Schools, clubs and hobbyists who teach robotics want to start with programming and sensors, not with building a drivetrain. They need a ready-assembled tracked robot chassis: a small driving base for indoor floors, carpet and ramps. It moves forwards and backwards and turns on the spot. Users add their own deck, controller and motor driver, so the chassis comes without electronics and with bare wire ends for the supply and each motor.

Existing decks screw on with M2 screws on a rectangle of 166.5 by 72 mm, and must lie flat above everything that moves. Power comes from six AA cells (IEC R6, 14.5 by 50.5 mm), which users change often. Users will also want to add an optical sensor that counts distance. Rooms may be dry in winter and humid in summer. Children will hold the robot back, or drive it into a wall and leave it running.

| Target | Value |
|---|---|
| Yearly volume | 20,000 |
| Size, to fit a storage tray | at most 200 × 160 × 70 mm |
| Mass without cells | at most 500 g |
| Payload, cells included | 0.5 kg |
| Speed on the level at 7.2 V | about 0.15 m/s |
| Ramp at full load | 20° |
| Ground clearance | at least 8 mm |
| Supply | 7.2 V rechargeable, 9 V alkaline |
| Distance per sensor count | at most 50 mm |
| Blocked at full voltage | no damage |
| Running life | 100 h |
| Works cost, tooling share included | at most €14 |

---

**What the tracks must push**

At the limits, the robot weighs 1.0 kg, or 9.8 N. On a 20° ramp each track pushes 9.8 × sin 20° / 2 = 1.7 N. Turning on the spot scrubs the tracks sideways. Nothing presses the band down between the wheels, so the load lies under them. With a friction of 0.8, a 120 mm wheelbase and tracks 112.5 mm apart, that takes 0.8 × 9.8 / 2 × 120 / √(120² + 112.5²) = 2.9 N a track. At an effective wheel radius of 24.8 mm, both together need 0.11 N m.

The worst case is one track carrying nearly all the weight: 0.8 × 9.8 N × 0.0248 m = 0.19 N m. I rate each side at 0.2 N m, with a peak of 0.35 N m for shocks and losses in the band.

**Cells stacked, motors between the track runs**

The deck pattern sets a tub 180 mm long and 84 mm wide. The gear pins and collars reach to 11.5 mm from the centre line. Two rows of cells side by side would need at least 14.5 mm each way, so they don't fit. Stacked one above the other, they go in a bought holder 17 mm wide, which lifts out of a 17.6 mm channel.

A motor across the tub has only about 31 mm between that channel and the side wall. Can, nose and shaft need far more. So each motor sits in a pod that stands out through the side wall, between the upper and lower runs of the track.

The pod's ends are hollowed around the wheels. Inside, they leave about 32 mm from mid-length at axle height. A round 24.2 mm can, centred at 22.5 mm, would reach 34.6 mm. A flat-sided 280 can, 18.3 mm across, reaches 31.6 mm and fits.

**One moulding for both sides**

A one-piece tub would need cross-slides for every axle bore and pod, and its gears would be hard to reach. I split it along the centre, so that bores, bosses and pods all lie in the mould's draw. Only the deck holes, the cement port and the slots for the covers' hooks still need slides. At 40,000 halves a year, injection-moulded ABS suits this shape.

The cost limit decides the next step. Both ends of a half have the same motor seat and bosses, so the half turned round is also the other side, and one mould does for both. A peg and a pilot hole at one end meet a socket and a screw hole at the other. The price is an unused set of gear bosses at the front. The spare motor seat there lets the motor leads into the tub.

**Three stages to 57 rpm**

The motor turns at 4,950 rpm on the level at 7.2 V. Three spur stages, 10:50, 12:50 and 12:50, give 86.8:1. The wheel then turns at 57 rpm, and the robot moves at 57 / 60 × π × 49.55 mm = 148 mm/s.

Two stages would need 9.3:1 each. Even with a 10-tooth pinion of module 0.5, the last gear would have 93 teeth and a 46.5 mm pitch diameter. On the wheel axle it would hang below the 8 mm clearance line. The 50-tooth gears are 26 mm across and stay inside the tub.

At an efficiency of 0.71, 0.2 N m needs 0.2 / (86.8 × 0.71) = 3.2 mN m from a motor that stalls at 26 mN m. It draws about 0.5 A.

At the 0.35 N m peak, the output teeth carry 0.35 / 0.0125 = 28 N. Over a 5.8 mm face, with a form factor of 0.35, that is 28 / (5.8 × 0.5 × 0.35) = 28 MPa.

Acetal runs on PA6 at every mesh. PA6 swells by up to 0.7 % in humid rooms, which is 0.09 mm on a 12.5 mm radius. The centres are therefore 0.06 to 0.11 mm wide of the tight mesh, and the large gears' teeth are thinned by 0.1 mm. Webs 1.5 mm thick tie the axle and pin bosses together against the pull of track and teeth.

**A band that slips to spare the gears**

A toothed track would pass the full stall torque, 1.6 N m, back to the output gear. That is 128 N and 126 MPa on its teeth, more than PA6 bears. A smooth rubber band on plain drums slips instead.

The band is 19 mm wide and 3.55 mm thick, in natural rubber of 70 Shore A. It is compression moulded short, so that the 46 mm drums stretch it by 3 %, to about 11 N a run. With a friction of 0.8 over half a turn, the runs can differ by 0.85 × 22 = 18.7 N, so it slips at about 0.45 N m. Its own stretch also replaces a tensioner, which saves parts. A band 0.8 % short slips only at about 0.57 N m, which puts 45 MPa on the output teeth. Whether humid PA6 bears that in a long slip has to be worked out before release.

**Overhung wheels on bronze**

The band pulls each wheel with 22 N, 15.8 mm outside the middle of the outer bush. With 6.3 mm between the bushes' middles, the outer one carries 22 × 22.1 / 6.3 = 77 N, or 3.9 MPa on its 4 by 5 mm bore. Plain ABS bores would creep and wear under that, so I buy oil-filled bronze bushes. The same pull bends the 3.95 mm steel journal with 22 × 15.8 / 6.05 = 57 MPa.

One cold-headed axle serves driven wheels and idlers. Its hexagon drives the output gear and stays empty on an idler. A knurl holds the moulded ABS wheel. The two gear pins are cold headed too. One has a formed collar; the other takes a turned set collar, so that the first gear can come off.

**Leads and fuses**

Each motor's leads run forward inside the pod and enter through the spare motor seat. A cable tie that can't pass the hole takes the pull. All six leads end bare. A resettable fuse on each motor holds 0.7 A. Without a fuse at the holder, nothing would limit the current if the battery's bare ends touched, and hot wire or cells could burn a child. So the red battery lead starts at a resettable strap fuse, soldered to the holder's plus contact. It holds 2.6 A: 2 × 0.9 = 1.8 A for the motors and 0.8 A for the controller. It trips at 5.8 A, and the leads bear 7 A.

**Assembly and service**

Each half is fitted out while its inner side is open:

1. Bushes and gear pin, then the motor from outside, its screws and its pinion.
2. Drive axle with output gear, then the sensing gear and its pin.
3. Idler axle, washers and wheels, with an anvil behind each axle.
4. First gear and set collar, cable tie, pod cover.

The halves then close on cemented pegs and two screws, driven through the wheels' windows. Tracks and holder, with its fuse soldered on, go on last.

Tracks change by hand. So do the cells, once the holder is lifted out; a deck without an opening for it must come off first. Question to the buyer: do the existing decks leave at least 165 by 18 mm open above the holder, and room for a finger on each side of its middle? The pod covers are held by snap hooks, which saves screws, and a blade in a notch releases them to reach the motor's tags and fuse. The motor's screws face the channel, where a closed tub has no room for a normal driver. A motor change is a workshop repair.

**Check against the brief**

- Yearly volume: to be confirmed with the moulder; one mould must make 40,000 tub halves.
- Size: met. 180 × 140 mm, and 59 mm high, or about 61 mm on the fitted band.
- Mass: met, about 460 g with the leads.
- Payload of 0.5 kg: met on drive torque; deck and tub to be tested under load.
- Speed: met, 0.148 m/s.
- Ramp: met on torque, 0.04 of 0.2 N m; grip to be tested, and so is turning on carpet.
- Ground clearance: met, 9.5 mm at the lowest point of the belly, or about 11 mm on the fitted band.
- Deck: met. The M2 holes lie on 166.5 by 72 mm, and the fitted track stays about 4 mm below the rim.
- Supply: met at 7.2 V; running on 9 V to be tested.
- Distance count: met on spacing, missed on mounting the sensor. A hole in the middle gear passes 4.17 times a wheel turn, or every 37 mm. Before release, the tub half needs a seat for a light barrier at this gear, worked out round a chosen sensor and tested for fit.
- Blocked: missed if a wheel itself jams, because the track can't slip then and the fuse takes about ten seconds. The user's driver must limit each motor to 0.9 A. As no driver comes with the chassis, before release the output gear must instead drive its axle through a slipping clutch, set above the 0.35 N m peak but below what the teeth bear; its setting, its wear and its heat when left slipping are to be tested, and it adds cost. If only the robot is held, floor or band slips; the wear of band and drums and the motor's heat in its closed pod aren't shown, and need a long test at 9 V.
- Life: to be tested.
- Cost: not costed; parts, tooling share and assembly must be priced and added up before release. The shared tub moulding, the common axle, the snap covers and the missing tensioner serve it.

The model doesn't yet have the light barrier's seat or the slipping clutch; its output gears still drive the axles directly.

Two weak spots remain. I estimate that the contact ratio falls to about 1.02 at the peak torque and 0.98 while a blocked track slips, so the teeth may knock. Stiffer webs and bosses must keep it above 1 in both cases; this then needs testing. And a band that is 0.8 % long and has set by 0.5 % slips at about 0.26 N m, which covers the rating but not the peak. It must be moulded shorter, for about 3.7 % of stretch, and bushes, axles and clutch worked out for the higher pull.

design.py (build123d, millimetres) builds the pieces and their assembly, and ends with product, the parts list, where each made piece names the folder of its shop programs. Its other words: bodies: what moves as one, the first standing still; joins: how the copies of a body hold; joints: a tree, each at 0 in the pose drawn; couples: gears, screws, belts and cables; rolls: how it runs on the floor; cables: drawn only; order: each copy with the way it comes from, and how far; show: about six seconds of the product at work; along: threaded on before the wire is fixed; carries: the load of its use; yearly: how many are made in a year; spec: the ratings, loads, sizes and flows of such a product; drives: what moves each axis; tools: tool points with their payload. Part 1 of 2:

FILE: design.py
"""Tracked robot chassis: two motors, two open spur trains of 86.8 to 1, two rubber tracks.

The product's x points forward, y to the left and z up. Every piece of a side is built with its Z along
the axles, pointing outward. Sizes named *_Y are distances from the centre seam, *_Z heights above the floor.
"""
from functools import cache
from math import acos, atan, atan2, cos, degrees, dist, pi, radians, remainder, sin, tan

from build123d import *


LEFT, RIGHT = 1, -1
SIDES = (LEFT, RIGHT)
DRAFT = 0.5
SLOPE = tan(radians(DRAFT))
PINION_PRESS, HEX_PRESS = 0.02, 0.04  # light fits: flats drive the motor pinion and the output gear, and the next gear shuts each in
KNURL_PITCH = 0.4  # straight knurls, DIN 82 RAA
KNURL_RISE = KNURL_PITCH / 2  # on the diameter, from the blank to the crests; the blank is what is drawn
LEAD_IN, POINT = 0.3, 0.2  # a knurled end has the smaller chamfer, and so a broad face to stop on
UPRIGHT, HANGING = (Align.CENTER, Align.CENTER, Align.MIN), (Align.CENTER, Align.MAX)


def polar(start, length, angle):
    return start[0] + length * cos(radians(angle)), start[1] + length * sin(radians(angle))


# Running gear
WHEELBASE = 120
AXLE_X, AXLE_Z = WHEELBASE / 2, 26.5
FLANGE_D, FLANGE_T, FLANGE_TAPER, FLANGE_ROUND = 50, 1.5, 0.2, 0.7
DRUM_D = 46  # under the track
WHEEL_IN_Y, WHEEL_OUT_Y = 45, 67.5
HUB_D, RIM_D, VENT_D = 10, 40, 1.5
SPOKES, SPOKE_T, WINDOW_R, WINDOW_DRAFT = 5, 2.8, 1.6, 0.6
GATE_PAD_X, GATE_PAD_D = 7, 2.4  # a pad behind one spoke takes the sprue, whose stub so stays clear of the thrust washer
TRACK_W, TRACK_BACK_D = 19, 49.4
TRACK_BORE, TRACK_SHORE = 42.3, 70  # as moulded: the drums stretch the band by 3 %, to 11 N a run
TRACK_T = (TRACK_BACK_D - TRACK_BORE) / 2
TREADS, TREAD_R, TREAD_BLEND, TREAD_PHASE = 54, 1.8, 0.8, 0.5
TRACK_Y = (WHEEL_IN_Y + WHEEL_OUT_Y) / 2

# Tub
TUB_L, TUB_Y, WALL = 180, 42, 2
INSIDE_Y = TUB_Y - WALL
RIM_Z, CHIN_Z, CHIN_ANGLE = 59, 21.5, 35
BELLY_Z, BELLY_ARCH, ARCH_X, ARCH_R = 9.5, 3.6, 40, 80  # the belly is arched like the pods
CORNER_R = 0.8
LEDGE_W, LEDGE_T = 5, 2.3
GUSSET_X, GUSSET_Y = 73.5, 24
DECK_X, DECK_Y, DECK_D = 83.25, 36, 2.2  # the buyer's deck goes on with M2 screws and nuts
NUT_RIB_X, BEAM_H = 80, 4  # a rib under each gusset keeps the nut from turning
BEAM_X = 85.4  # under each ledge a beam takes the peg and its socket
SIDE_HOLE_X, SIDE_HOLE_Z, SIDE_HOLE_D = 84, 49.5, 3
RIB_X, RIB_T, RIB_FOOT_T, RIB_FOOT_H = 32, 2.2, 2.8, 3.5
SHELF_Z, SHELF_X, SHELF_Y = 44.2, 64.5, 11.5
PARTITION_X, PARTITION_T, PARTITION_FOOT_Z, CHANNEL_Y = 75, 2.3, 31, 8.8
STOP_X, STOP_Z = 81.7, 22.5  # a low rib across each chin stops the holder, 0.5 from its end plate
BAY_X, FIN_T, FIN_Y = 11.6, 2.4, 11.2
HOUSING_X = 40.6
SEAT_Y = 24  # inner face of the motor seats
LINTEL_Z, SILL_Z = 41.5, 16.8
NOTCHES, NOTCH_H = ((-4.3, 2.6), (0, 1.2), (4.3, 2.6)), 1.6  # place and width
RAIL_X, RAIL_W, RAIL_Z, RAIL_END_Y = 3, 2.2, 17, 62  # two low rails on the floor of each pod
WALL_PAD_AT, SEAT_PAD_AT, PAD_D, PAD_DEEP = (61.5, 44.3), (18.2, 41), 4, 0.2  # where the ejector pins bear
PEG_X, PEG_Z, PEG_W, PEG_T, PEG_L, PEG_PLAY = 87.8, 57.2, 2, 1.4, 6, 0.2
PORT_Y, PORT_W, PORT_L = 5, 1.1, 3  # cement is run into the peg's socket here
TIE_X, TIE_Z, TIE_D = 48, 13.8, 7.6  # screw tubes across the floor; screw and driver pass a wheel's window
TIE_WELL_D, TIE_CLEAR_D, TIE_PILOT_D = 5.3, 2.5, 1.8
TIE_SEAT_Y, TIE_PILOT_Y, TIE_SCREW_D, TIE_SCREW_L = 3, 8.5, 2.2, 9.5

# Pods and their covers
POD_Y, POD_WALL, POD_CORNER, POD_ROUND = 66.5, 1.5, 1.5, 0.5
POD_TOP_Z, POD_FOOT_Z, POD_END_R = 46, 10.5, 25.7
POD_WAIST = AXLE_X - POD_END_R
COVER_Y, COVER_EDGE = 70, 1
FACE_X, FACE_TOP_Z, FACE_FOOT_Z, FACE_ARCH, FACE_END_R = 33.7, 44.4, 14.1, 0.6, 250
PANEL_L, PANEL_H, PANEL_Z, PANEL_DEEP = 66, 28.4, 29.6, 0.3
LIP_T, LIP_H, LIP_PLAY, LIP_LEAD = 1.2, 2.5, 0.2, 0.6
HOOK_W, HOOK_T, HOOK_L, TOP_HOOK_X, FOOT_HOOK_X = 6, 1.4, 12, 24, 11  # four snap hooks hold each cover
BARB_H, BARB_LAND, BARB_L, CATCH_PLAY, SLOT_PLAY = 0.8, 0.6, 2.4, 0.1, 0.5  # they catch in slots under the track
CATCH_ANGLE = 40  # from the hook's arm: the four let go at about 25 N
PRY_W, PRY_DEEP = 8, 1.2  # a notch for a blade, in the underside of the pod's rim
HOLLOW_L, HOLLOW_H, HOLLOW_Z, HOLLOW_DEEP = 60, 24, 30, 1.3

# Gear train; places are (x, z) at the front of a half, and mirrored for the rear
MODULE, PRESSURE_ANGLE, DEDENDUM, ROOT_R = 0.5, 20, 1.4, 0.18  # deep roots leave room for the nylon gears to swell
WHEEL_ADDENDUM, THINNING = 1.15, 0.1  # the large wheels' teeth are long, and stay in contact when the gears float on their pins
WHEEL_TEETH, PINION_TEETH, MOTOR_TEETH = 50, 12, 10  # the pinions are behind their wheels
PINION_SHIFT, MOTOR_SHIFT = 0.5, 0.4
OUTPUT_STAGE, MIDDLE_STAGE, MOTOR_STAGE = 15.85, 15.8, 15.3  # centre distances, 0.06 to 0.11 wide of the tight mesh: nylon swells by 0.7 %
TO_SENSING, TO_FIRST, TO_MOTOR = 131, 221, 186  # direction from each shaft to the next
AXLE_AT = (AXLE_X, AXLE_Z)
SENSING_AT = polar(AXLE_AT, OUTPUT_STAGE, TO_SENSING)
FIRST_AT = polar(SENSING_AT, MIDDLE_STAGE, TO_FIRST)
MOTOR_AT = polar(FIRST_AT, MOTOR_STAGE, TO_MOTOR)
GEAR_T, GEAR_BORE, FIRST_PINION_L, SENSING_PINION_L = 2, 2.7, 5, 7
GREASE_L = 1.2  # the bore's mouth in the wheel's face is a long cone that keeps grease
END_PLAY, SENSING_PLAY, AXLE_PLAY = 0.2, 0.5, 0.6  # the first gear's is set by its collar; the others take up the tolerances
SENSE_D, SENSE_R = 3, 8.5
OUTPUT_T, OUTPUT_HUB_D, OUTPUT_RIM_D = 5.8, 9, 20  # cored out to a web toward the wall
MOTOR_PINION_Y, MOTOR_PINION_L = 15.5, 6.5
PINION_FLANGE_D, PINION_FLANGE_T = 6.5, 1.2  # it can't pass the first gear
PIN_D, PIN_PRESS, PIN_GRIP, PIN_DEPTH = 2.5, 0.03, 3, 11  # a pin bottoms in its boss, whose mouth grips its full section
PIN_CREST_D, PIN_KNURL_L, PIN_SEAT_D = 2.43, 4, 2.2  # its tail is thinner, so the knurl passes gear and mouth untouched
PIN_TAIL_D = PIN_CREST_D - KNURL_RISE
PIN_BOSS_D, SENSING_BOSS_Y, BRIDGE_W = 6.8, 29, 3
AXLE_BOSS_D, AXLE_BOSS_Y = 11.6, 32.7
BRACE_OUT, BRACE_ROOT_T, BRACE_TIP_T = 3, 1.5, 1.2
WEB_T, WEB_BACK = 1.5, 0.5  # webs tie the bosses together, so that track and teeth can't spread the gears' centres
SENSING_Y = SENSING_BOSS_Y - SENSING_PLAY / 2 - SENSING_PINION_L - GEAR_T
FIRST_Y = SEAT_Y - END_PLAY / 2 - FIRST_PINION_L - GEAR_T

# Axles, pins and bushes
BUSH_BORE, BUSH_D, BUSH_L, BUSH_FLANGE_D, BUSH_FLANGE_T = 4, 6, 4, 8, 1  # two to an axle
BUSH_SEAT_D = 5.97  # reamed through for both bushes, whose r7 makes it 0.03 to 0.06 tight
WASHER_BORE, WASHER_D, WASHER_T = 4.3, 9, 0.8
AXLE_TIP_Y, AXLE_END_Y = 20.5, 64.5
HUB_Y = TUB_Y + BUSH_FLANGE_T + WASHER_T + AXLE_PLAY / 2
STUB_D, HEX_AF, HEX_L = 3, 4.5, 7.4
AXLE_COLLAR_D, AXLE_COLLAR_T = 6.2, 1.4
JOURNAL_D, JOURNAL_END_Y, WHEEL_GUIDE_D = 3.95, 55, 4  # the journal runs on into the wheel's hub and holds it true
CREST_D, KNURL_L, WHEEL_BORE = 3.86, 8.5, 3.6  # a knurl drives the wheel; its crests pass the bushes untouched
KNURL_D = CREST_D - KNURL_RISE
AXLE_COLLAR_Y = AXLE_BOSS_Y - BUSH_FLANGE_T - AXLE_PLAY / 2 - AXLE_COLLAR_T
OUTPUT_Y = AXLE_COLLAR_Y - HEX_L
PIN_TIP_Y, PIN_COLLAR_D, PIN_COLLAR_T = 13, 4.5, 1.2
PIN_COLLAR_Y = SENSING_Y - SENSING_PLAY / 2 - PIN_COLLAR_T
GEAR_PIN_Y = 11.5  # its free tip
COLLAR_D, COLLAR_L, COLLAR_BORE = 7.5, 5, 2.6
GRUB_D, GRUB_L, GRUB_PITCH, GRUB_KEY = 2, 2.5, 0.4, 0.9
COLLAR_Y = FIRST_Y - END_PLAY / 2 - COLLAR_L

# Motor: a flat-sided 280 can with two M2 threads in its face, inside the pod
MOTOR_Y = SEAT_Y + WALL
CAN_D, CAN_FLATS, CAN_L = 24.2, 18.3, 30.5
NOSE_D, NOSE_L, NOSE_HOLE_D, TAIL_D, TAIL_L = 6.5, 1.7, 6.55, 8, 2  # the nose locates the motor in its mesh
SHAFT_D, SHAFT_OUT, SHAFT_FLAT, MOTOR_BORE = 2, 11, 0.3, 2.04
MOTOR_SCREW_D, MOTOR_SCREW_L, MOTOR_SCREW_R, MOTOR_SCREW_HOLE_D, MOTOR_TAP_L = 2, 5, 8, 2.4, 3.2
WAVE_BORE, WAVE_D, WAVE_T = 2.2, 5, 0.5  # DIN 137: keeps the screw tight as the plastic settles
CAN_WALL, CAP_T, MAGNET_BORE, ARMATURE_D, STACK_Y, STACK_L = 0.6, 4.5, 16.2, 15.4, 7, 13
COIL_W, COIL_OUT, COMMUTATOR_D = 7, 2.5, 4.5
TAG_R, TAG_W, TAG_T, TAG_L = 8.5, 2.4, 0.4, 4
DISC_D, DISC_T, LEG_D, LEG_Y = 5, 2.2, 0.5, 3.6  # suppression capacitor
FUSE_W, FUSE_H, FUSE_T, FUSE_PITCH, FUSE_LEG_L = 7, 7, 3, 5.08, 5  # a resettable fuse lies against each end cap

# Holder for 2 x 3 AA cells (IEC R6, 14.5 x 50.5): it lies in the centre channel, lifts out and is sold empty
HOLDER_L, HOLDER_W, HOLDER_H, HOLDER_END_T, HOLDER_END_R = 161, 17, 32.6, 1.8, 6
CELL_D, CLIP_GAP, ROW_Z, TROUGH_H = 14.6, 13.6, 7.9, 17
CLIP_XS, CLIP_L, CLIP_H, CLIP_R = (-67, -23, 23, 67), 22, 5, 2.5
EYELET_D, EYELET_HEAD_D, EYELET_TAIL_D, EYELET_T = 3, 7, 4.5, 0.6
SPRING_D, SPRING_TIP_D, SPRING_L, SPRING_TURNS, SPRING_WIRE = 9, 5.5, 12, 5, 0.8
STRAP_W, STRAP_T = 4, 0.3
MAIN_FUSE_L, MAIN_FUSE_W, MAIN_FUSE_T = 10, 5.2, 1  # a PTC strap on the plus contact
MAIN_FUSE_SPAN, MAIN_FUSE_TILT = 17, 20  # between its soldered places; it leans clear of the minus contact
LEAD_D, CORE_D, STRIPPED = 1.8, 0.9, 4
LEAD_PITCH = LEAD_D + 0.4
BINDER_W, BINDER_T, BINDER_HEAD, BINDER_HEAD_H = 2.5, 1, 4.6, 4.4  # a cable tie takes the pull off the motor's tag and fuse


def mirrored(*places):
    """Each place at the front and at the rear."""
    return [(end * x, z) for x, z in places for end in (1, -1)]


def level(y):
    """The sketch plane at that distance from the seam."""
    return Plane.XY.offset(y)


def tapered(sketch, start, end, angle=DRAFT):
    """The sketch extruded from one level to another, with draft: it narrows on the way."""
    prisms = []
    for outline in sketch.faces():
        with BuildPart() as prism:
            extrude(level(start) * outline, end - start, dir=(0, 0, 1))
            walls = [face for face in prism.faces() if abs(face.normal_at().Z) < 0.5]
            draft(walls, Plane((0, 0, start), z_dir=(0, 0, end - start)), angle)
        prisms.append(prism.solid())
    return Part(prisms)


def turned(*points):
    """A round part from its half section."""
    with BuildPart() as part:
        with BuildSketch(Plane.XZ):
            Polygon(*points, align=None)
        revolve(axis=Axis.Z)
    return part.part


def seat(diameter, depth):
    """A bore from Z = 0 with a lead-in."""
    r = diameter / 2
    return turned((0, 0), (r + LEAD_IN, 0), (r, LEAD_IN), (r, depth), (0, depth))


def knurl_seat(guide_d, guide_l, seat_d, depth):
    """A blind bore from Z = 0: a lead-in, a guide for the shank, a step, the knurl's straight seat and a flat floor to stop on."""
    guide, grip, step = guide_d / 2, seat_d / 2, guide_l + LEAD_IN
    return turned((0, 0), (guide + LEAD_IN, 0), (guide + guide_l * SLOPE, LEAD_IN), (guide, step), (grip, step + LEAD_IN), (grip, depth), (0, depth))


# ---------------------------------------------------------------- outlines

def tub_outline(inset, top):
    """The tub from the side: upright ends, sloping chins and an arched belly."""
    end, floor = TUB_L / 2 - inset, BELLY_Z + inset
    chin = CHIN_Z + inset * tan(radians(45 - CHIN_ANGLE / 2))
    heel = end - (chin - floor) / tan(radians(CHIN_ANGLE))
    half = [(ARCH_X, floor), (heel, floor), (end, chin), (end, top)]
    with BuildSketch() as outline:
        Polygon((0, floor + BELLY_ARCH), *half, *[(-x, z) for x, z in reversed(half)], align=None)
        fillet(outline.vertices().filter_by_position(Axis.X, -1, 1), ARCH_R - inset)
        fillet([v for v in outline.vertices() if abs(v.X) > AXLE_X and (inset or v.Y < top - 1)], CORNER_R)
    return outline.sketch


def pod_shape(top, foot, arch, waist, end_r, corner):
    """A flat top, an arched foot and two hollow ends."""
    reach = 1.25 * ARCH_X
    heel = foot + arch * (1 - reach / ARCH_X)
    with BuildSketch() as outline:
        Polygon((0, foot + arch), (reach, heel), (reach, top), (-reach, top), (-reach, heel), align=None)
        with Locations(mirrored((waist + end_r, AXLE_Z))):
            Circle(end_r, mode=Mode.SUBTRACT)
        fillet(outline.vertices().filter_by_position(Axis.X, -1, 1), ARCH_R)
        fillet([v for v in outline.vertices() if abs(v.X) > waist and abs(v.Y - AXLE_Z) > 1], corner)
    return outline.sketch


def pod_outline(inset=0.0, corner=POD_CORNER):
    return pod_shape(POD_TOP_Z - inset, POD_FOOT_Z + inset, BELLY_ARCH, POD_WAIST - inset, POD_END_R + inset, corner)


POD_TAPER = (POD_Y - TUB_Y) * SLOPE
MOUTH = POD_TAPER + POD_WALL  # inset of the pod's mouth

# Where the hooks stand on the cover's lip, and how each is turned so that its barb faces the wall
FOOT_ANGLE = degrees(atan(BELLY_ARCH / ARCH_X))
TOP_HOOK_Z = POD_TOP_Z - MOUTH - LIP_PLAY
FOOT_HOOK_Z = POD_FOOT_Z + MOUTH + LIP_PLAY + BELLY_ARCH * (1 - FOOT_HOOK_X / ARCH_X)
HOOKS = [*[Location((end * TOP_HOOK_X, TOP_HOOK_Z)) for end in (1, -1)],
         *[Location((end * FOOT_HOOK_X, FOOT_HOOK_Z), 180 - end * FOOT_ANGLE) for end in (1, -1)]]


def gear_outline(teeth, shift=0.0, thinning=0.0, addendum=1.0):
    """An involute spur gear with round roots and a tooth on +X; each flank is the arc through three points of its involute."""
    alpha = radians(PRESSURE_ANGLE)
    pitch_r = MODULE * teeth / 2
    base_r, tip_r, root_r = pitch_r * cos(alpha), pitch_r + MODULE * (addendum + shift), pitch_r - MODULE * (DEDENDUM - shift)
    thickness = MODULE * (pi / 2 + 2 * shift * tan(alpha)) - thinning
    start_r = max(base_r, root_r + MODULE * (DEDENDUM - 1))

    def half_angle(r):
        roll = acos(min(base_r / r, 1))
        return degrees(thickness / 2 / pitch_r + tan(alpha) - alpha - tan(roll) + roll)

    flank = [(r, half_angle(r)) for r in (start_r, (start_r + tip_r) / 2, tip_r)]
    foot, step = half_angle(start_r), 360 / teeth

    # A root is two short slopes and the arc that they touch
    toe, centre = polar((0, 0), start_r, foot - step / 2), (root_r + ROOT_R, 0)
    touch = Vector(polar(centre, ROOT_R, degrees(atan2(toe[1], toe[0] - centre[0]) - acos(ROOT_R / dist(toe, centre)))))
    touch_r, touch_angle = touch.length, degrees(atan(-touch.Y / touch.X))
    with BuildSketch() as outline:
        with BuildLine():
            for k in range(teeth):
                rise = [polar((0, 0), r, k * step - a) for r, a in flank]
                fall = [polar((0, 0), r, k * step + a) for r, a in reversed(flank)]
                ThreePointArc(rise)
                Line(rise[-1], fall[0])
                ThreePointArc(fall)
                root = [polar((0, 0), r, (k + 0.5) * step + a) for r, a in ((touch_r, -touch_angle), (root_r, 0), (touch_r, touch_angle))]
                Line(fall[-1], root[0])
                ThreePointArc(root)
                Line(root[-1], polar((0, 0), start_r, (k + 1) * step - foot))
        make_face()
    return outline.sketch


@cache
def wheel_outline():
    return gear_outline(WHEEL_TEETH, thinning=THINNING, addendum=WHEEL_ADDENDUM)


# ---------------------------------------------------------------- tub half

@cache
def tub_hull():
    """The outside of a tub half with its pod, solid."""
    with BuildPart() as hull:
        add(tapered(tub_outline(0, RIM_Z), 0, TUB_Y))
        add(tapered(pod_outline(), TUB_Y, POD_Y))
        fillet(hull.faces().sort_by(Axis.Z)[-1].edges(), POD_ROUND)
    return hull.part


def braced_boss(diameter, end_y):
    """A boss on the inside of the side wall, with four tapering braces."""
    with BuildPart() as boss:
        with BuildSketch(level(INSIDE_Y)):
            Circle(diameter / 2)
        extrude(amount=end_y - INSIDE_Y, taper=DRAFT)
        for turn in (0, 90):
            with BuildSketch(level(INSIDE_Y)):
                Rectangle(diameter + 2 * BRACE_OUT, BRACE_ROOT_T, rotation=turn)
            with BuildSketch(level(end_y + LEAD_IN)):
                Rectangle(diameter - 1, BRACE_TIP_T, rotation=turn)
            loft(ruled=True)
    return boss.part


def ribs(x, width, top, height, end_y):
    """An upright rib at the front and one at the rear, from the side wall to end_y."""
    with BuildSketch() as plates:
        with Locations(mirrored((x, top))):
            Rectangle(width, height, align=HANGING)
    return tapered(plates.sketch, INSIDE_Y, end_y)


def webs(start, end, boss_y):
    """A web between two places, at the front and at the rear, from the side wall to just short of boss_y."""
    with BuildSketch() as plates:
        for one, other in zip(mirrored(start), mirrored(end)):
            SlotCenterPoint((Vector(one) + Vector(other)) / 2, other, WEB_T)
    return tapered(plates.sketch, INSIDE_Y, boss_y + WEB_BACK)


@cache
def tub_room():
    """The room inside a tub half, open to the seam and the top, less all that stands in it."""
    lip_x, above = TUB_L / 2 - LEDGE_W, RIM_Z + 2 * BEAM_H
    with BuildPart() as room:
        add(tapered(tub_outline(WALL, RIM_Z - LEDGE_T), 0, INSIDE_Y))

        # Under the rim a rib and a beam flank each deck hole
        add(ribs(NUT_RIB_X, WALL, RIM_Z, BEAM_H, GUSSET_Y), mode=Mode.SUBTRACT)
        add(ribs(BEAM_X + LEDGE_W / 2, LEDGE_W, RIM_Z, BEAM_H, 0), mode=Mode.SUBTRACT)

        # The top opening leaves a ledge on each end wall and a gusset in each corner
        with BuildSketch(Plane.XZ.offset(-RIM_Z)):
            half = [(lip_x, 0), (lip_x - GUSSET_Y * SLOPE, GUSSET_Y), (GUSSET_X, INSIDE_Y)]
            Polygon(*half, *[(-x, y) for x, y in reversed(half)], align=None)
        extrude(amount=BEAM_H + 1, both=True)

        # Motor housings, with the centre bay between them; their ends follow the wheels
        with BuildSketch(mode=Mode.PRIVATE) as housings:
            with Locations(mirrored(((BAY_X + TIE_X) / 2, SHELF_Z))):
                Rectangle(TIE_X - BAY_X, SHELF_Z - BELLY_Z, align=HANGING)
            with Locations(mirrored(AXLE_AT)):
                Circle(POD_END_R, mode=Mode.SUBTRACT)
            with Locations(mirrored((HOUSING_X + TIE_X / 2, SHELF_Z))):
                Rectangle(TIE_X, SHELF_Z, mode=Mode.SUBTRACT)
            with Locations((0, SILL_Z)):  # the pod's floor runs on to a sill
                Rectangle(2 * BAY_X, SILL_Z - BELLY_Z, align=HANGING)
        add(tapered(housings.sketch, INSIDE_Y, SEAT_Y), mode=Mode.SUBTRACT)

        # Fins, partitions, shelves, the holder's stops and ribs: middle, width, top, height and where each ends
        for sizes in (
            (BAY_X + FIN_T / 2, FIN_T, SHELF_Z, SHELF_Z - BELLY_Z, FIN_Y),
            (PARTITION_X, PARTITION_T, SHELF_Z, SHELF_Z - BELLY_Z, CHANNEL_Y),
            (PARTITION_X, RIB_FOOT_T, PARTITION_FOOT_Z, PARTITION_FOOT_Z - BELLY_Z, CHANNEL_Y),
            ((SHELF_X + PARTITION_X) / 2, PARTITION_X - SHELF_X, SHELF_Z, PARTITION_T, SHELF_Y),
            (STOP_X, WALL, STOP_Z, STOP_Z - BELLY_Z, 0),
            (RIB_X, RIB_T, above, above - SHELF_Z + 1, SEAT_Y),
            (RIB_X, RIB_FOOT_T, SHELF_Z + RIB_FOOT_H, RIB_FOOT_H + 1, SEAT_Y),
        ):
            add(ribs(*sizes), mode=Mode.SUBTRACT)

        # Screw tubes
        with BuildSketch(mode=Mode.PRIVATE) as tubes:
            with Locations(mirrored((TIE_X, BELLY_Z))):
                SlotCenterToCenter(2 * (TIE_Z - BELLY_Z), TIE_D, rotation=90)
        add(tapered(tubes.sketch, INSIDE_Y, 0), mode=Mode.SUBTRACT)

        # Bosses for the axle and the two gear pins; the lower pin's boss is bridged to the motor housing
        for place in mirrored(AXLE_AT):
            add(Pos(place) * braced_boss(AXLE_BOSS_D, AXLE_BOSS_Y), mode=Mode.SUBTRACT)
        for place in mirrored(SENSING_AT):
            add(Pos(place) * braced_boss(PIN_BOSS_D, SENSING_BOSS_Y), mode=Mode.SUBTRACT)
        with BuildSketch(mode=Mode.PRIVATE) as bosses:
            with Locations(mirrored(FIRST_AT)):
                Circle(PIN_BOSS_D / 2)
            with Locations(mirrored((POD_WAIST + WALL / 4, FIRST_AT[1]))):
                Rectangle(WALL, BRIDGE_W)
        add(tapered(bosses.sketch, INSIDE_Y, SEAT_Y), mode=Mode.SUBTRACT)

        # Webs run from the partition over the axle's boss to the two pins' bosses
        add(webs((PARTITION_X, AXLE_Z), AXLE_AT, AXLE_BOSS_Y), mode=Mode.SUBTRACT)
        add(webs(AXLE_AT, SENSING_AT, AXLE_BOSS_Y), mode=Mode.SUBTRACT)
        add(webs(SENSING_AT, FIRST_AT, SENSING_BOSS_Y), mode=Mode.SUBTRACT)
    return room.part


@cache
def tub_pockets():
    """All that opens to the outside of a tub half: the pod's room, the pry notch, the nose holes, the screw wells and the side holes."""
    with BuildPart() as pockets:
        add(tapered(pod_outline(MOUTH, POD_CORNER / 2), POD_Y, MOTOR_Y))

        # Inside the side wall the room is lower, under a notched lintel
        with BuildSketch(mode=Mode.PRIVATE) as lintel:
            with Locations((0, LINTEL_Z)):
                Rectangle(WHEELBASE, RIM_Z - LINTEL_Z, align=(Align.CENTER, Align.MIN))
        add(tapered(lintel.sketch, MOTOR_Y, TUB_Y), mode=Mode.SUBTRACT)
        with BuildSketch(level(INSIDE_Y)):
            for x, width in NOTCHES:
                with Locations((x, LINTEL_Z)):
                    Rectangle(width, 2 * NOTCH_H)
        extrude(amount=WALL)

        with BuildSketch(mode=Mode.PRIVATE) as rails:
            with Locations(mirrored((RAIL_X, RAIL_Z))):
                Rectangle(RAIL_W, RAIL_Z - BELLY_Z, align=HANGING)
        add(tapered(rails.sketch, MOTOR_Y, RAIL_END_Y), mode=Mode.SUBTRACT)

        with BuildSketch(level(POD_Y)):
            with Locations((0, POD_FOOT_Z + BELLY_ARCH)):
                Rectangle(PRY_W, 2 * WALL)
        extrude(amount=-PRY_DEEP)

        with Locations([Location((x, z, MOTOR_Y), (180, 0, 0)) for x, z in mirrored(MOTOR_AT)]):
            add(seat(NOSE_HOLE_D, WALL))

        for x, floor_y in ((TIE_X, TIE_SEAT_Y), (-TIE_X, TIE_PILOT_Y)):
            with BuildSketch(level(TUB_Y)):
                with Locations((x, TIE_Z)):
                    Circle(TIE_WELL_D / 2)
            extrude(amount=floor_y - TUB_Y, taper=DRAFT)
        with BuildSketch(level(INSIDE_Y)):
            with Locations(mirrored((SIDE_HOLE_X, SIDE_HOLE_Z))):
                Circle(SIDE_HOLE_D / 2)
        extrude(amount=WALL)

        # The lower pins' long bosses are cored out behind the wheels' rims
        with BuildSketch(level(TUB_Y)):
            with Locations(mirrored(FIRST_AT)):
                Circle(PIN_D / 2)
        extrude(amount=SEAT_Y + PIN_DEPTH + WALL - TUB_Y, taper=DRAFT)

        # Mouths of the outer bushes' seats
        with Locations([Location((x, z, TUB_Y), (180, 0, 0)) for x, z in mirrored(AXLE_AT)]):
            add(seat(BUSH_SEAT_D, WALL))
    return pockets.part


def tub_top_holes(above):
    """The two deck holes and the cement port, from their floors to that far above the rim."""
    with BuildPart() as holes:
        with BuildSketch(Plane.XZ.offset(-RIM_Z - above)):
            with Locations(mirrored((DECK_X, DECK_Y))):
                Circle(DECK_D / 2)
        extrude(amount=above + LEDGE_T + 1)
        with BuildSketch(Plane.XZ.offset(-RIM_Z - above)):
            with Locations((PEG_X, PORT_Y)):
                Rectangle(PORT_W, PORT_L)
        extrude(amount=above + RIM_Z - PEG_Z - PEG_T / 2 + PEG_PLAY)
    return holes.part


def hook_slots(x, z, reach):
    """The pair of slots for the hooks at (x, z), from there through the pod's wall: reach is up, or down if negative."""
    ramp = (BARB_H - LIP_PLAY) / tan(radians(CATCH_ANGLE)) + CATCH_PLAY
    with BuildPart() as slots:
        with BuildSketch(level(POD_Y - HOOK_L + ramp)):
            with Locations(mirrored((x, z + reach / 2))):
                Rectangle(HOOK_W + 2 * SLOT_PLAY, abs(reach))
        extrude(amount=-ramp - BARB_L - SLOT_PLAY)
    return slots.part


def make_tub_half():
    """One moulding is both halves: either end takes the gears, and a peg and a screw meet their sockets."""
    with BuildPart() as half:
        add(tub_hull())
        add(tub_room(), mode=Mode.SUBTRACT)
        add(tub_pockets(), mode=Mode.SUBTRACT)
        add(tub_top_holes(1), mode=Mode.SUBTRACT)
        add(hook_slots(TOP_HOOK_X, TOP_HOOK_Z - 1, 2 * WALL), mode=Mode.SUBTRACT)
        add(hook_slots(FOOT_HOOK_X, FOOT_HOOK_Z + 1, -2 * WALL), mode=Mode.SUBTRACT)

        # One bore takes both bushes of an axle
        with Locations([(x, z, AXLE_BOSS_Y) for x, z in mirrored(AXLE_AT)]):
            add(seat(BUSH_SEAT_D, TUB_Y - AXLE_BOSS_Y), mode=Mode.SUBTRACT)

        # Seats of the gear pins
        for place, boss_y in ((SENSING_AT, SENSING_BOSS_Y), (FIRST_AT, SEAT_Y)):
            with Locations([(x, z, boss_y) for x, z in mirrored(place)]):
                add(knurl_seat(PIN_D - PIN_PRESS, PIN_GRIP, PIN_SEAT_D, PIN_DEPTH), mode=Mode.SUBTRACT)

        # Two screw holes in each motor seat
        with BuildSketch(level(SEAT_Y)):
            with Locations(mirrored(MOTOR_AT)):
                with GridLocations(0, 2 * MOTOR_SCREW_R, 1, 2):
                    Circle(MOTOR_SCREW_HOLE_D / 2)
        extrude(amount=WALL, mode=Mode.SUBTRACT)

        # Ejector pads
        for place, face_y in ((WALL_PAD_AT, INSIDE_Y), (SEAT_PAD_AT, SEAT_Y)):
            with BuildSketch(level(face_y)):
                with Locations(mirrored(place)):
                    Circle(PAD_D / 2)
            extrude(amount=PAD_DEEP, mode=Mode.SUBTRACT)

        # The seam: a screw passes at one end and bites at the other; so do peg and socket
        for x, diameter, depth in ((TIE_X, TIE_CLEAR_D, TIE_SEAT_Y), (-TIE_X, TIE_PILOT_D, TIE_PILOT_Y)):
            with BuildSketch():
                with Locations((x, TIE_Z)):
                    Circle(diameter / 2)
            extrude(amount=depth, taper=DRAFT, mode=Mode.SUBTRACT)
        with BuildSketch():
            with Locations((-PEG_X, PEG_Z)):
                Rectangle(PEG_W, PEG_T)
        extrude(amount=-PEG_L, taper=DRAFT)
        with BuildSketch():
            with Locations((PEG_X, PEG_Z)):
                Rectangle(PEG_W + PEG_PLAY, PEG_T + PEG_PLAY)
        extrude(amount=PEG_L + 1, taper=DRAFT, mode=Mode.SUBTRACT)
    return half.part


@cache
def cover_blank():
    """The outside of a pod cover: a narrow edge, a bevel, and a face with a shallow panel."""
    height = COVER_Y - POD_Y
    with BuildPart() as blank:
        edge = pod_outline(POD_TAPER)
        extrude(edge, COVER_EDGE, dir=(0, 0, 1))
        face = pod_shape(FACE_TOP_Z, FACE_FOOT_Z, FACE_ARCH, FACE_X, FACE_END_R, POD_CORNER / 2)
        loft([level(COVER_EDGE) * edge, level(height) * face], ruled=True)
        with BuildSketch(level(height)):
            with Locations((0, PANEL_Z)):
                RectangleRounded(PANEL_L, PANEL_H, POD_CORNER / 2)
        extrude(amount=-PANEL_DEEP, mode=Mode.SUBTRACT)
    return blank.part


def snap_hook():
    """An arm that hangs from Z = 0 behind the plane Y = 0; its barb has a sloping catch and a ramp."""
    crest = BARB_H - HOOK_L * SLOPE
    catch = (crest + HOOK_T / 2) / tan(radians(CATCH_ANGLE))
    with BuildPart() as hook:
        with BuildSketch():
            Rectangle(HOOK_W, HOOK_T, align=HANGING)
        extrude(amount=-HOOK_L - BARB_L, taper=DRAFT)
        with BuildSketch(Plane.YZ):
            Polygon((-HOOK_T / 2, catch - HOOK_L), (-HOOK_T / 2, -HOOK_L - BARB_L), (-(HOOK_L + BARB_L) * SLOPE, -HOOK_L - BARB_L),
                    (crest, -HOOK_L - BARB_LAND), (crest, -HOOK_L), align=None)
        extrude(amount=HOOK_W / 2 - LEAD_IN, both=True)
    return hook.part


def make_pod_cover():
    """It comes off, for the motor, when a blade is twisted in the pod's notch."""
    with BuildPart() as cover:
        add(cover_blank())

        # The lip enters the pod's mouth
        add(tapered(pod_outline(MOUTH + LIP_PLAY, POD_CORNER / 2), 0, -LIP_H))
        chamfer(cover.faces().sort_by(Axis.Z)[0].edges(), LIP_LEAD)
        add(tapered(pod_outline(MOUTH + LIP_PLAY + LIP_T, POD_CORNER / 2), -LIP_H, 0), mode=Mode.SUBTRACT)
        with BuildSketch():
            with Locations((0, HOLLOW_Z)):
                RectangleRounded(HOLLOW_L, HOLLOW_H, WALL)
        extrude(amount=HOLLOW_DEEP, taper=30, mode=Mode.SUBTRACT)
        with Locations(HOOKS):
            add(snap_hook())
    return cover.part


# ---------------------------------------------------------------- wheels and tracks

@cache
def wheel_blank():
    """Hub, drum, flanges and gate pad, solid."""
    inner, outer = WHEEL_IN_Y - HUB_Y, WHEEL_OUT_Y - HUB_Y
    with BuildPart() as blank:
        with BuildSketch(Plane.XZ) as section:
            Polygon((0, 0), (WASHER_D / 2, 0), (WASHER_D / 2, inner), (FLANGE_D / 2, inner),
                    (FLANGE_D / 2, inner + FLANGE_T - FLANGE_TAPER), (DRUM_D / 2, inner + FLANGE_T),
                    (DRUM_D / 2, outer - FLANGE_T), (FLANGE_D / 2, outer - FLANGE_T + FLANGE_TAPER),
                    (FLANGE_D / 2, outer), (0, outer), align=None)
            fillet(section.vertices().group_by(Axis.X)[-1].sort_by(Axis.Y)[-1], FLANGE_ROUND)
        revolve(axis=Axis.Z)
        with BuildSketch(level(inner)):
            with Locations((GATE_PAD_X, 0)):
                Circle(GATE_PAD_D / 2)
        extrude(amount=-inner, taper=2 * DRAFT)
    return blank.part


@cache
def wheel_windows():
    with BuildSketch() as openings:
        Circle(RIM_D / 2)
        Circle(HUB_D / 2, mode=Mode.SUBTRACT)
        with PolarLocations(RIM_D / 2, SPOKES):
            Rectangle(RIM_D, SPOKE_T, mode=Mode.SUBTRACT)
        fillet(openings.vertices(), WINDOW_R)
    return tapered(openings.sketch, WHEEL_OUT_Y - HUB_Y, WHEEL_IN_Y - HUB_Y, WINDOW_DRAFT)


def wheel_vent():
    """It lets the air out as the axle goes in; its pin steadies the socket's in the mould."""
    with BuildPart() as vent:
        with BuildSketch(level(WHEEL_OUT_Y - HUB_Y)):
            Circle(VENT_D / 2)
        extrude(amount=AXLE_END_Y - WHEEL_OUT_Y, taper=2 * DRAFT)
    return vent.part


def wheel_socket():
    """It takes the axle at any turn; its floor sets the end play."""
    return knurl_seat(WHEEL_GUIDE_D, JOURNAL_END_Y - HUB_Y, WHEEL_BORE, AXLE_END_Y - HUB_Y)


def make_wheel():
    with BuildPart() as wheel:
        add(wheel_blank())
        add([wheel_windows(), wheel_vent()], mode=Mode.SUBTRACT)
        add(wheel_socket(), mode=Mode.SUBTRACT)
    return wheel.part


def make_track():
    """An endless ribbed band, smooth inside. It drives by friction, and slips at about 0.45 N m when it is blocked, which saves the gears."""
    with BuildPart() as track:  # drawn as moulded, so it sinks into the drums by what they stretch it
        with BuildSketch() as band:
            back = SlotCenterToCenter(WHEELBASE, TRACK_BACK_D).wire()
            treads = [back @ ((k + TREAD_PHASE) / TREADS) for k in range(TREADS)]
            with Locations(treads):
                Circle(TREAD_R)
            fillet([v for v in band.vertices() if back.distance_to(v) < 0.001 and any(abs(v.distance_to(at) - TREAD_R) < 0.001 for at in treads)], TREAD_BLEND)
            SlotCenterToCenter(WHEELBASE, TRACK_BORE, mode=Mode.SUBTRACT)
        extrude(amount=TRACK_W / 2, both=True)
    return track.part


# ---------------------------------------------------------------- gears

def grease_cone():
    return turned((0, 0), (GEAR_BORE / 2 + POINT, 0), (GEAR_BORE / 2, GREASE_L), (0, GREASE_L))


def compound_gear(pinion_l):
    with BuildPart() as gear:
        extrude(wheel_outline(), GEAR_T, dir=(0, 0, 1))
        extrude(gear_outline(PINION_TEETH, PINION_SHIFT), GEAR_T + pinion_l, dir=(0, 0, 1))
        add(grease_cone(), mode=Mode.SUBTRACT)
        with Locations(Location((0, 0, GEAR_T + pinion_l), (180, 0, 0))):
            add(seat(GEAR_BORE, GEAR_T + pinion_l - GREASE_L), mode=Mode.SUBTRACT)
    return gear.part


def make_first_gear():
    return compound_gear(FIRST_PINION_L)


def make_sensing_gear():
    """It has a hole for a light barrier: about four counts a wheel turn."""
    with BuildPart() as gear:
        add(compound_gear(SENSING_PINION_L))
        with Locations((SENSE_R, 0, GEAR_T)):
            Hole(SENSE_D / 2)
    return gear.part


def make_output_gear():
    with BuildPart() as gear:
        extrude(wheel_outline(), OUTPUT_T, dir=(0, 0, 1))
        with BuildSketch(level(OUTPUT_T)):
            Circle(OUTPUT_RIM_D / 2)
        extrude(amount=GEAR_T - OUTPUT_T, taper=2 * DRAFT, mode=Mode.SUBTRACT)
        with BuildSketch(level(GEAR_T)):
            Circle(OUTPUT_HUB_D / 2)
        extrude(amount=HEX_L - GEAR_T, taper=2 * DRAFT)
        fillet(gear.edges().filter_by_position(Axis.Z, GEAR_T - 0.1, GEAR_T + 0.1).filter_by(GeomType.CIRCLE), GEAR_T / 4)
        with BuildSketch():
            RegularPolygon((HEX_AF - HEX_PRESS) / 2, 6, major_radius=False)
        extrude(amount=HEX_L, mode=Mode.SUBTRACT)
        mouth = gear.faces().sort_by(Axis.Z)[-1].inner_wires()[0]
        chamfer(mouth.edges(), LEAD_IN)
    return gear.part


def make_motor_pinion():
    with BuildPart() as pinion:
        extrude(gear_outline(MOTOR_TEETH, MOTOR_SHIFT), MOTOR_PINION_L, dir=(0, 0, 1))
        with BuildSketch(level(MOTOR_PINION_L)):
            Circle(PINION_FLANGE_D / 2)
        extrude(amount=-PINION_FLANGE_T)
        with Locations(Location((0, 0, MOTOR_PINION_L), (180, 0, 0))):
            add(seat(SHAFT_D - PINION_PRESS, MOTOR_PINION_L), mode=Mode.SUBTRACT)
        with BuildSketch():  # the flat that the shaft drives it by
            with Locations((SHAFT_D / 2 - SHAFT_FLAT, 0)):
                Rectangle(2 * SHAFT_FLAT, SHAFT_D, align=(Align.MIN, Align.CENTER))
        extrude(amount=MOTOR_PINION_L - 2 * LEAD_IN)
    return pinion.part


# ---------------------------------------------------------------- axles, pins and collars

def axle_profile(seat_d=STUB_D, journal_d=JOURNAL_D):
    """Radius and length from the inner tip: stub, gear seat, collar, journal and wheel seat, before the hexagon."""
    seat, collar, step, end = (y - AXLE_TIP_Y for y in (OUTPUT_Y, AXLE_COLLAR_Y, JOURNAL_END_Y, AXLE_END_Y))
    back = collar + AXLE_COLLAR_T
    return [(0, 0), (STUB_D / 2 - LEAD_IN, 0), (STUB_D / 2, LEAD_IN), (STUB_D / 2, seat), (seat_d / 2, seat), (seat_d / 2, collar),
            (AXLE_COLLAR_D / 2, collar), (AXLE_COLLAR_D / 2, back), (journal_d / 2, back), (journal_d / 2, step),
            (KNURL_D / 2, step + LEAD_IN), (KNURL_D / 2, end - POINT), (KNURL_D / 2 - POINT, end), (0, end)]


def make_axle():
    """The same for driven wheels and idlers; an idler's hexagon stays empty."""
    with BuildPart() as axle:
        with BuildSketch(Plane.XZ):
            Polygon(*dict.fromkeys(axle_profile()), align=None)
        revolve(axis=Axis.Z)
        with BuildSketch(level(OUTPUT_Y - AXLE_TIP_Y)):
            RegularPolygon(HEX_AF / 2, 6, major_radius=False)
        extrude(amount=HEX_L)
    return axle.part


def pin_tail(tip_y, boss_y):
    """Radius and length from a pin's free tip, for what is in the boss: the shank's end, a cone and the knurled tail."""
    r, step, end = PIN_TAIL_D / 2, boss_y + PIN_GRIP - tip_y, boss_y + PIN_DEPTH - tip_y
    return [(PIN_D / 2, step), (r, step + LEAD_IN), (r, end - POINT), (r - POINT, end), (0, end)]


def collar_pin_profile():
    r, collar = PIN_D / 2, PIN_COLLAR_Y - PIN_TIP_Y
    return [(0, 0), (r - LEAD_IN, 0), (r, LEAD_IN), (r, collar), (PIN_COLLAR_D / 2, collar), (PIN_COLLAR_D / 2, collar + PIN_COLLAR_T),
            (r, collar + PIN_COLLAR_T), *pin_tail(PIN_TIP_Y, SENSING_BOSS_Y)]


def make_collar_pin():
    """It goes in through its gear and bottoms in the boss, which sets the gear's end play."""
    return turned(*collar_pin_profile())


def gear_pin_profile():
    r = PIN_D / 2
    return [(0, 0), (r - LEAD_IN, 0), (r, LEAD_IN), *pin_tail(GEAR_PIN_Y, SEAT_Y)]


def make_gear_pin():
    return turned(*gear_pin_profile())


def make_set_collar():
    with BuildPart() as collar:
        Cylinder(COLLAR_D / 2, COLLAR_L, align=(Align.CENTER, Align.CENTER, Align.MIN), rotation=(0, 0, 180))
        chamfer(collar.edges().filter_by(GeomType.CIRCLE), LEAD_IN)
        Hole(COLLAR_BORE / 2)
        with BuildSketch(Plane.YZ):
            with Locations((0, COLLAR_L / 2)):
                Circle(GRUB_D / 2)
        extrude(amount=COLLAR_D, mode=Mode.SUBTRACT)
    return collar.part


# ---------------------------------------------------------------- bought parts

def make_bush():
    bore, r, flange = BUSH_BORE / 2, BUSH_D / 2, BUSH_FLANGE_D / 2
    return turned((bore, -BUSH_FLANGE_T), (flange, -BUSH_FLANGE_T), (flange, 0), (r, 0), (r, BUSH_L - LEAD_IN), (r - LEAD_IN, BUSH_L), (bore, BUSH_L))


def make_thrust_washer():
    return turned((WASHER_BORE / 2, 0), (WASHER_D / 2, 0), (WASHER_D / 2, WASHER_T), (WASHER_BORE / 2, WASHER_T))


def make_wave_washer():
    return turned((WAVE_BORE / 2, 0), (WAVE_D / 2, 0), (WAVE_D / 2, WAVE_T), (WAVE_BORE / 2, WAVE_T))


def pan_head_screw(diameter, length, head_d, head_h, tip_d, tip_l):
    """With a cross recess."""
    r = diameter / 2
    with BuildPart() as screw:
        with BuildSketch(Plane.XZ) as section:
            Polygon((0, -length), (tip_d / 2, -length), (r, tip_l - length), (r, 0),
                    (head_d / 2, 0), (head_d / 2, head_h), (0, head_h), align=None)
            fillet(section.vertices().group_by(Axis.Y)[-1].sort_by(Axis.X)[-1], head_h / 2)
        revolve(axis=Axis.Z)
        with BuildSketch(level(head_h)):
            for turn in (0, 90):
                Rectangle(head_d / 2, r / 2, rotation=turn)
        extrude(amount=-0.6 * head_h, mode=Mode.SUBTRACT)
    return screw.part


def make_motor_screw():
    """ISO 7045 M2."""
    return pan_head_screw(MOTOR_SCREW_D, MOTOR_SCREW_L, head_d=4, head_h=1.6, tip_d=1.5, tip_l=0.25)


def make_tub_screw():
    """Thread-forming, for plastics."""
    return pan_head_screw(TIE_SCREW_D, TIE_SCREW_L, head_d=4.2, head_h=1.8, tip_d=0.4, tip_l=1.75)


def make_grub_screw():
    with BuildPart() as screw:
        add(turned((0, -GRUB_L), (GRUB_D / 2 - LEAD_IN, -GRUB_L), (GRUB_D / 2, LEAD_IN - GRUB_L), (GRUB_D / 2, 0), (0, 0)))
        with BuildSketch():
            RegularPolygon(GRUB_KEY / 2, 6, major_radius=False)
        extrude(amount=-GRUB_KEY, mode=Mode.SUBTRACT)
    return screw.part


def can_outline(inset):
    with BuildSketch() as outline:
        Circle(CAN_D / 2 - inset)
        Rectangle(CAN_FLATS - 2 * inset, CAN_D, mode=Mode.INTERSECT)
    return outline.sketch

def make_motor():
    """The fixed part: can, two magnets, end cap and solder tags; the mounting face is at Z = 0."""
    with BuildPart() as motor:
        extrude(can_outline(0), CAN_L, dir=(0, 0, 1))
        fillet(motor.edges().group_by(Axis.Z)[0], CAN_WALL)
        with Locations((0, 0, -NOSE_L)):
            Cylinder(NOSE_D / 2, NOSE_L, align=UPRIGHT)
        with Locations((0, 0, CAN_L)):
            Cylinder(TAIL_D / 2, TAIL_L, align=UPRIGHT)
            with GridLocations(0, 2 * TAG_R, 1, 2):
                Box(TAG_W, TAG_T, TAG_L, align=UPRIGHT)
        extrude(level(MOTOR_TAP_L + CAN_WALL) * can_outline(CAN_WALL), CAN_L - CAP_T - MOTOR_TAP_L - CAN_WALL, dir=(0, 0, 1), mode=Mode.SUBTRACT)
        with BuildSketch(level(STACK_Y - 1)):
            add(can_outline(CAN_WALL))
            Circle(MAGNET_BORE / 2, mode=Mode.SUBTRACT)
            Rectangle(CAN_D, MAGNET_BORE / 2, mode=Mode.SUBTRACT)
        extrude(amount=STACK_L + 2)
        with Locations((0, 0, -NOSE_L)):
            Cylinder(MOTOR_BORE / 2, NOSE_L + CAN_L + TAIL_L / 2, align=UPRIGHT, mode=Mode.SUBTRACT)
        with GridLocations(0, 2 * MOTOR_SCREW_R, 1, 2):
            Cylinder(MOTOR_SCREW_D / 2, MOTOR_TAP_L, align=UPRIGHT, mode=Mode.SUBTRACT)
    return motor.part


def make_motor_rotor():
    """The moving part: shaft, three wound poles and commutator."""
    r, end, coils_end = SHAFT_D / 2, CAN_L + TAIL_L / 2 - END_PLAY / 2, STACK_Y + STACK_L + COIL_OUT
    with BuildPart() as rotor:
        add(turned((0, -SHAFT_OUT), (r - LEAD_IN, -SHAFT_OUT), (r, LEAD_IN - SHAFT_OUT), (r, end), (0, end)))
        with BuildSketch(level(-SHAFT_OUT)):  # the pinion stops at the end of this flat
            with Locations((r - SHAFT_FLAT, 0)):
                Rectangle(SHAFT_D, SHAFT_D, align=(Align.MIN, Align.CENTER))
        extrude(amount=MOTOR_PINION_Y - MOTOR_Y + SHAFT_OUT + MOTOR_PINION_L - 2 * LEAD_IN, mode=Mode.SUBTRACT)
        with BuildSketch(level(STACK_Y)):
            Circle(ARMATURE_D / 2)
            with PolarLocations(ARMATURE_D / 2, 3, start_angle=60):
                Rectangle(ARMATURE_D / 2, SHAFT_D, mode=Mode.SUBTRACT)
        extrude(amount=STACK_L)
        with BuildSketch(level(STACK_Y - COIL_OUT)):
            with PolarLocations(ARMATURE_D / 4, 3):
                RectangleRounded(COIL_W / 2, COIL_W, 1)
        extrude(amount=STACK_L + 2 * COIL_OUT)
        with Locations((0, 0, coils_end + LEAD_IN)):
            Cylinder(COMMUTATOR_D / 2, CAN_L - CAP_T - coils_end - LEAD_IN - END_PLAY, align=UPRIGHT)
    return rotor.part


def make_capacitor():
    """A ceramic disc whose legs span the motor's tags."""
    with BuildPart() as capacitor:
        Cylinder(DISC_D / 2, DISC_T)
        fillet(capacitor.edges().filter_by(GeomType.CIRCLE), DISC_T / 3)
        Cylinder(LEG_D / 2, 2 * TAG_R - TAG_T, rotation=(90, 0, 0))
    return capacitor.part


def make_fuse():
    """A radial PTC fuse. The origin is on its first leg, where that is soldered; the legs run along Y."""
    with BuildPart() as fuse:
        with Locations((FUSE_PITCH / 2, (FUSE_LEG_L + FUSE_H) / 2, 0)):
            Box(FUSE_W, FUSE_H, FUSE_T)
        fillet(fuse.edges(), FUSE_T / 4)
        with Locations((0, 0), (FUSE_PITCH, 0)):
            Cylinder(LEG_D / 2, FUSE_LEG_L + FUSE_T / 2, rotation=(90, 0, 0))
    return fuse.part


def make_cable_tie():
    """Drawn tight round two leads that run along Z, and trimmed; it can't pass the nose hole."""
    with BuildPart() as tie:
        with BuildSketch():
            SlotCenterToCenter(LEAD_PITCH, LEAD_D + 2 * BINDER_T)
            SlotCenterToCenter(LEAD_PITCH, LEAD_D, mode=Mode.SUBTRACT)
        extrude(amount=BINDER_W)
        with Locations((0, LEAD_D / 2)):
            Box(BINDER_HEAD, BINDER_HEAD_H, BINDER_HEAD, align=(Align.CENTER, Align.MIN, Align.MIN))
    return tie.part


def make_holder():
    """Two troughs back to back, along X, with clips and rounded end plates."""
    inside = HOLDER_L - 2 * HOLDER_END_T
    with BuildPart() as holder:
        Box(HOLDER_L, HOLDER_W, TROUGH_H)
        with BuildSketch(Plane.XZ):
            with Locations([(x, 0) for x in CLIP_XS]):
                RectangleRounded(CLIP_L, 2 * (ROW_Z + CLIP_H), CLIP_R)
        extrude(amount=HOLDER_W / 2, both=True)
        with BuildSketch(Plane.YZ):
            with GridLocations(0, 2 * ROW_Z, 1, 2):
                Circle(CELL_D / 2)
            with GridLocations(0, 2 * (ROW_Z + CLIP_H), 1, 2):
                Rectangle(CLIP_GAP, 2 * CLIP_H)
        extrude(amount=inside / 2, both=True, mode=Mode.SUBTRACT)
        for x in (-HOLDER_L / 2, inside / 2):
            with BuildSketch(Plane.YZ.offset(x)):
                RectangleRounded(HOLDER_W, HOLDER_H, HOLDER_END_R)
            extrude(amount=HOLDER_END_T)
        with BuildSketch(Plane.YZ):
            with GridLocations(0, 2 * ROW_Z, 1, 2):
                Circle(EYELET_D / 2)
        extrude(amount=HOLDER_L, both=True, mode=Mode.SUBTRACT)
    return holder.part


def make_holder_contact():
    """An eyelet: its head is the plus contact, on Z = 0, and its tail is rolled over outside the end plate."""
    bore, back = EYELET_D / 2 - EYELET_T, -HOLDER_END_T
    return turned((bore, EYELET_T), (bore, back - EYELET_T), (EYELET_TAIL_D / 2, back - EYELET_T), (EYELET_TAIL_D / 2, back),
                  (EYELET_D / 2, back), (EYELET_D / 2, 0), (EYELET_HEAD_D / 2, 0), (EYELET_HEAD_D / 2, EYELET_T))


def make_holder_spring():
    """The minus contact: a conical spring, at its free length, riveted on by an eyelet."""
    cone = -degrees((SPRING_D - SPRING_TIP_D) / 2 / SPRING_L)
    with BuildPart() as spring:
        with BuildLine():
            coil = Helix(SPRING_L / SPRING_TURNS, SPRING_L, SPRING_D / 2, center=(0, 0, EYELET_T), cone_angle=cone)
        with BuildSketch(Plane(coil @ 0, z_dir=coil % 0)):
            Circle(SPRING_WIRE / 2)
        sweep(is_frenet=True)
        with BuildSketch():  # its closed end turns
            Circle(SPRING_D / 2 + EYELET_T)
            Circle(EYELET_TAIL_D / 2, mode=Mode.SUBTRACT)
        extrude(amount=2 * EYELET_T)
        add(make_holder_contact())
    return spring.part


def make_holder_bridge():
    """At the front a strap joins the upper row's contact to the lower row's spring."""
    with BuildPart() as bridge:
        with BuildSketch(level(-HOLDER_END_T)):
            Rectangle(STRAP_W, 2 * ROW_Z - EYELET_D)
        extrude(amount=-STRAP_T)
        with Locations((0, ROW_Z)):
            add(make_holder_contact())
        with Locations((0, -ROW_Z)):
            add(make_holder_spring())
    return bridge.part


def make_main_fuse():
    """A PTC strap for battery packs. The origin is on its first tab, where that is soldered; it runs along Y."""
    with BuildPart() as fuse:
        with Locations((0, MAIN_FUSE_SPAN / 2)):
            Box(STRAP_W, MAIN_FUSE_SPAN + STRAP_W, STRAP_T, align=UPRIGHT)
            Box(MAIN_FUSE_W, MAIN_FUSE_L, MAIN_FUSE_T, align=UPRIGHT)
    return fuse.part


# ---------------------------------------------------------------- places

def on(side, place, y, turn=0, outward=True):
    """A piece on the cross axis through place = (x, z), y from the seam, with its X turned up from forward."""
    x_dir = (cos(radians(turn)), 0, sin(radians(turn)))
    return Plane((place[0], side * y, place[1]), x_dir, (0, side if outward else -side, 0)).location


def half_of(side, y=0):
    """The tub's frame on that side: Y up, Z outward."""
    return Plane((0, side * y, 0), (-side, 0, 0), (0, side, 0)).location


def rear(place):
    return -place[0], place[1]


def meshed(turn, teeth, way, other_teeth):
    """The turn of a gear that lies in direction way from a gear of known turn, tooth in gap."""
    return way + 180 + 180 / other_teeth - (turn - way) * teeth / other_teeth


SENSING_TURN = {LEFT: -50, RIGHT: 178}
DRIVE_TURN = {s: remainder(meshed(SENSING_TURN[s], PINION_TEETH, -TO_SENSING, WHEEL_TEETH), 360 / WHEEL_TEETH) for s in SIDES}
FIRST_TURN = {s: meshed(SENSING_TURN[s], WHEEL_TEETH, 180 - TO_FIRST, PINION_TEETH) for s in SIDES}
MOTOR_TURN = {s: meshed(FIRST_TURN[s], WHEEL_TEETH, 180 - TO_MOTOR, MOTOR_TEETH) for s in SIDES}
IDLER_TURN, GRUB_TURN = 30, 100
MOTOR_SCREWS = [polar(rear(MOTOR_AT), MOTOR_SCREW_R, way) for way in (90, 270)]
HUBS = [*[(side, rear(AXLE_AT), DRIVE_TURN[side]) for side in SIDES], *[(side, AXLE_AT, IDLER_TURN) for side in SIDES]]

# The holder's end plates stand on the two sloping chins
HOLDER_Z = CHIN_Z + WALL / cos(radians(CHIN_ANGLE)) - (TUB_L - HOLDER_L) / 2 * tan(radians(CHIN_ANGLE)) + HOLDER_H / 2


def in_holder(end, row):
    """On the inside of an end plate of the holder, Y up and Z pointing along the row."""
    return Plane((end * (HOLDER_L / 2 - HOLDER_END_T), 0, HOLDER_Z + row * ROW_Z), (0, -end, 0), (-end, 0, 0)).location


LEAD_Z = HOLDER_Z + HOLDER_H / 2 + 1  # the leads lie loose on top of the holder
BUNDLE_Y, MOTOR_LEAD_END_X = -6, -66
PLUS_Y, PLUS_END_X, MINUS_END_X = 5, -40, -54  # the battery's bare ends are staggered
FUSE_AT = polar(rear(MOTOR_AT), TAG_R + (TAG_T + LEG_D) / 2, 90)  # its first leg lies on the motor's upper tag
FUSE_Y = MOTOR_Y + CAN_L + FUSE_T / 2


def motor_lead(side, up):
    """Points and headings: from the fuse (red) or the lower tag forward through the pod, in at the free motor seat, up beside the holder and back along it."""
    x, z = MOTOR_AT
    gap = up * LEAD_PITCH / 2
    lane = BUNDLE_Y + side * LEAD_PITCH - gap
    beside, back = side * (FIN_Y + LEAD_PITCH), side * (MOTOR_Y + CAN_L + TAG_L / 2)
    top = HOLDER_Z + ROW_Z + CLIP_H + LEAD_D
    terminal = (FUSE_LEG_L / 2 - x, side * FUSE_Y, FUSE_AT[1] + FUSE_PITCH) if up > 0 else (TAG_W / 2 - x, back, z - TAG_R)
    return [(terminal, (1, 0, 0)),
            ((BAY_X, back + side * LEAD_PITCH, z + 3 * gap), (1, 0, 0)),
            ((x + side * gap, side * INSIDE_Y, z), (0, -side, 0)),
            ((x + side * gap, side * SEAT_Y, z), (0, -side, 0)),
            ((x + side * gap, beside, z + CAN_D / 2), (0, 0, 1)),
            ((BAY_X, side * HOLDER_W / 2 - gap, top), (-1, -side * 0.7, 0)),
            ((-x, lane, top), (-1, 0, 0)),
            ((MOTOR_LEAD_END_X, lane, top + LEAD_PITCH), (-1, 0, 0))]


def battery_lead(start, y, end_x):
    """Points and headings: from its soldered end up behind the holder at y, and forward over the end plate."""
    x, bend = start[0], 4 * LEAD_D
    return [(start, (0, (y - start[1]) / bend, 1)),
            ((x, y, LEAD_Z - LEAD_PITCH), (0, 0, 1)),
            ((x + bend, y, LEAD_Z - LEAD_PITCH + bend), (1, 0, 0)),
            ((end_x, y, LEAD_Z), (1, 0, 0))]


# The main fuse lies on the back of the plus contact, and the red lead on the fuse's upper tab
CONTACT_BACK_X, PLUS_Z = -HOLDER_L / 2 - EYELET_T, HOLDER_Z - ROW_Z
MAIN_FUSE_AT = Plane((CONTACT_BACK_X, 0, PLUS_Z), (0, -cos(radians(MAIN_FUSE_TILT)), sin(radians(MAIN_FUSE_TILT))), (-1, 0, 0)).location
PLUS_TAB = polar((0, PLUS_Z), MAIN_FUSE_SPAN, 90 - MAIN_FUSE_TILT)  # its y and z
PLUS_LEAD = battery_lead((CONTACT_BACK_X - STRAP_T - LEAD_D / 2, *PLUS_TAB), PLUS_Y, PLUS_END_X)
MINUS_LEAD = battery_lead((CONTACT_BACK_X - LEAD_D / 2, 0, HOLDER_Z + ROW_Z), PLUS_Y - LEAD_PITCH, MINUS_END_X)

RED, BLACK = "#c8242b plastic", "black plastic"
LEADS = [*[(colour, motor_lead(side, up)) for side in SIDES for up, colour in ((1, RED), (-1, BLACK))], (RED, PLUS_LEAD), (BLACK, MINUS_LEAD)]

if __name__ == "__main__":
    tub_half, pod_cover, wheel, track = make_tub_half(), make_pod_cover(), make_wheel(), make_track()
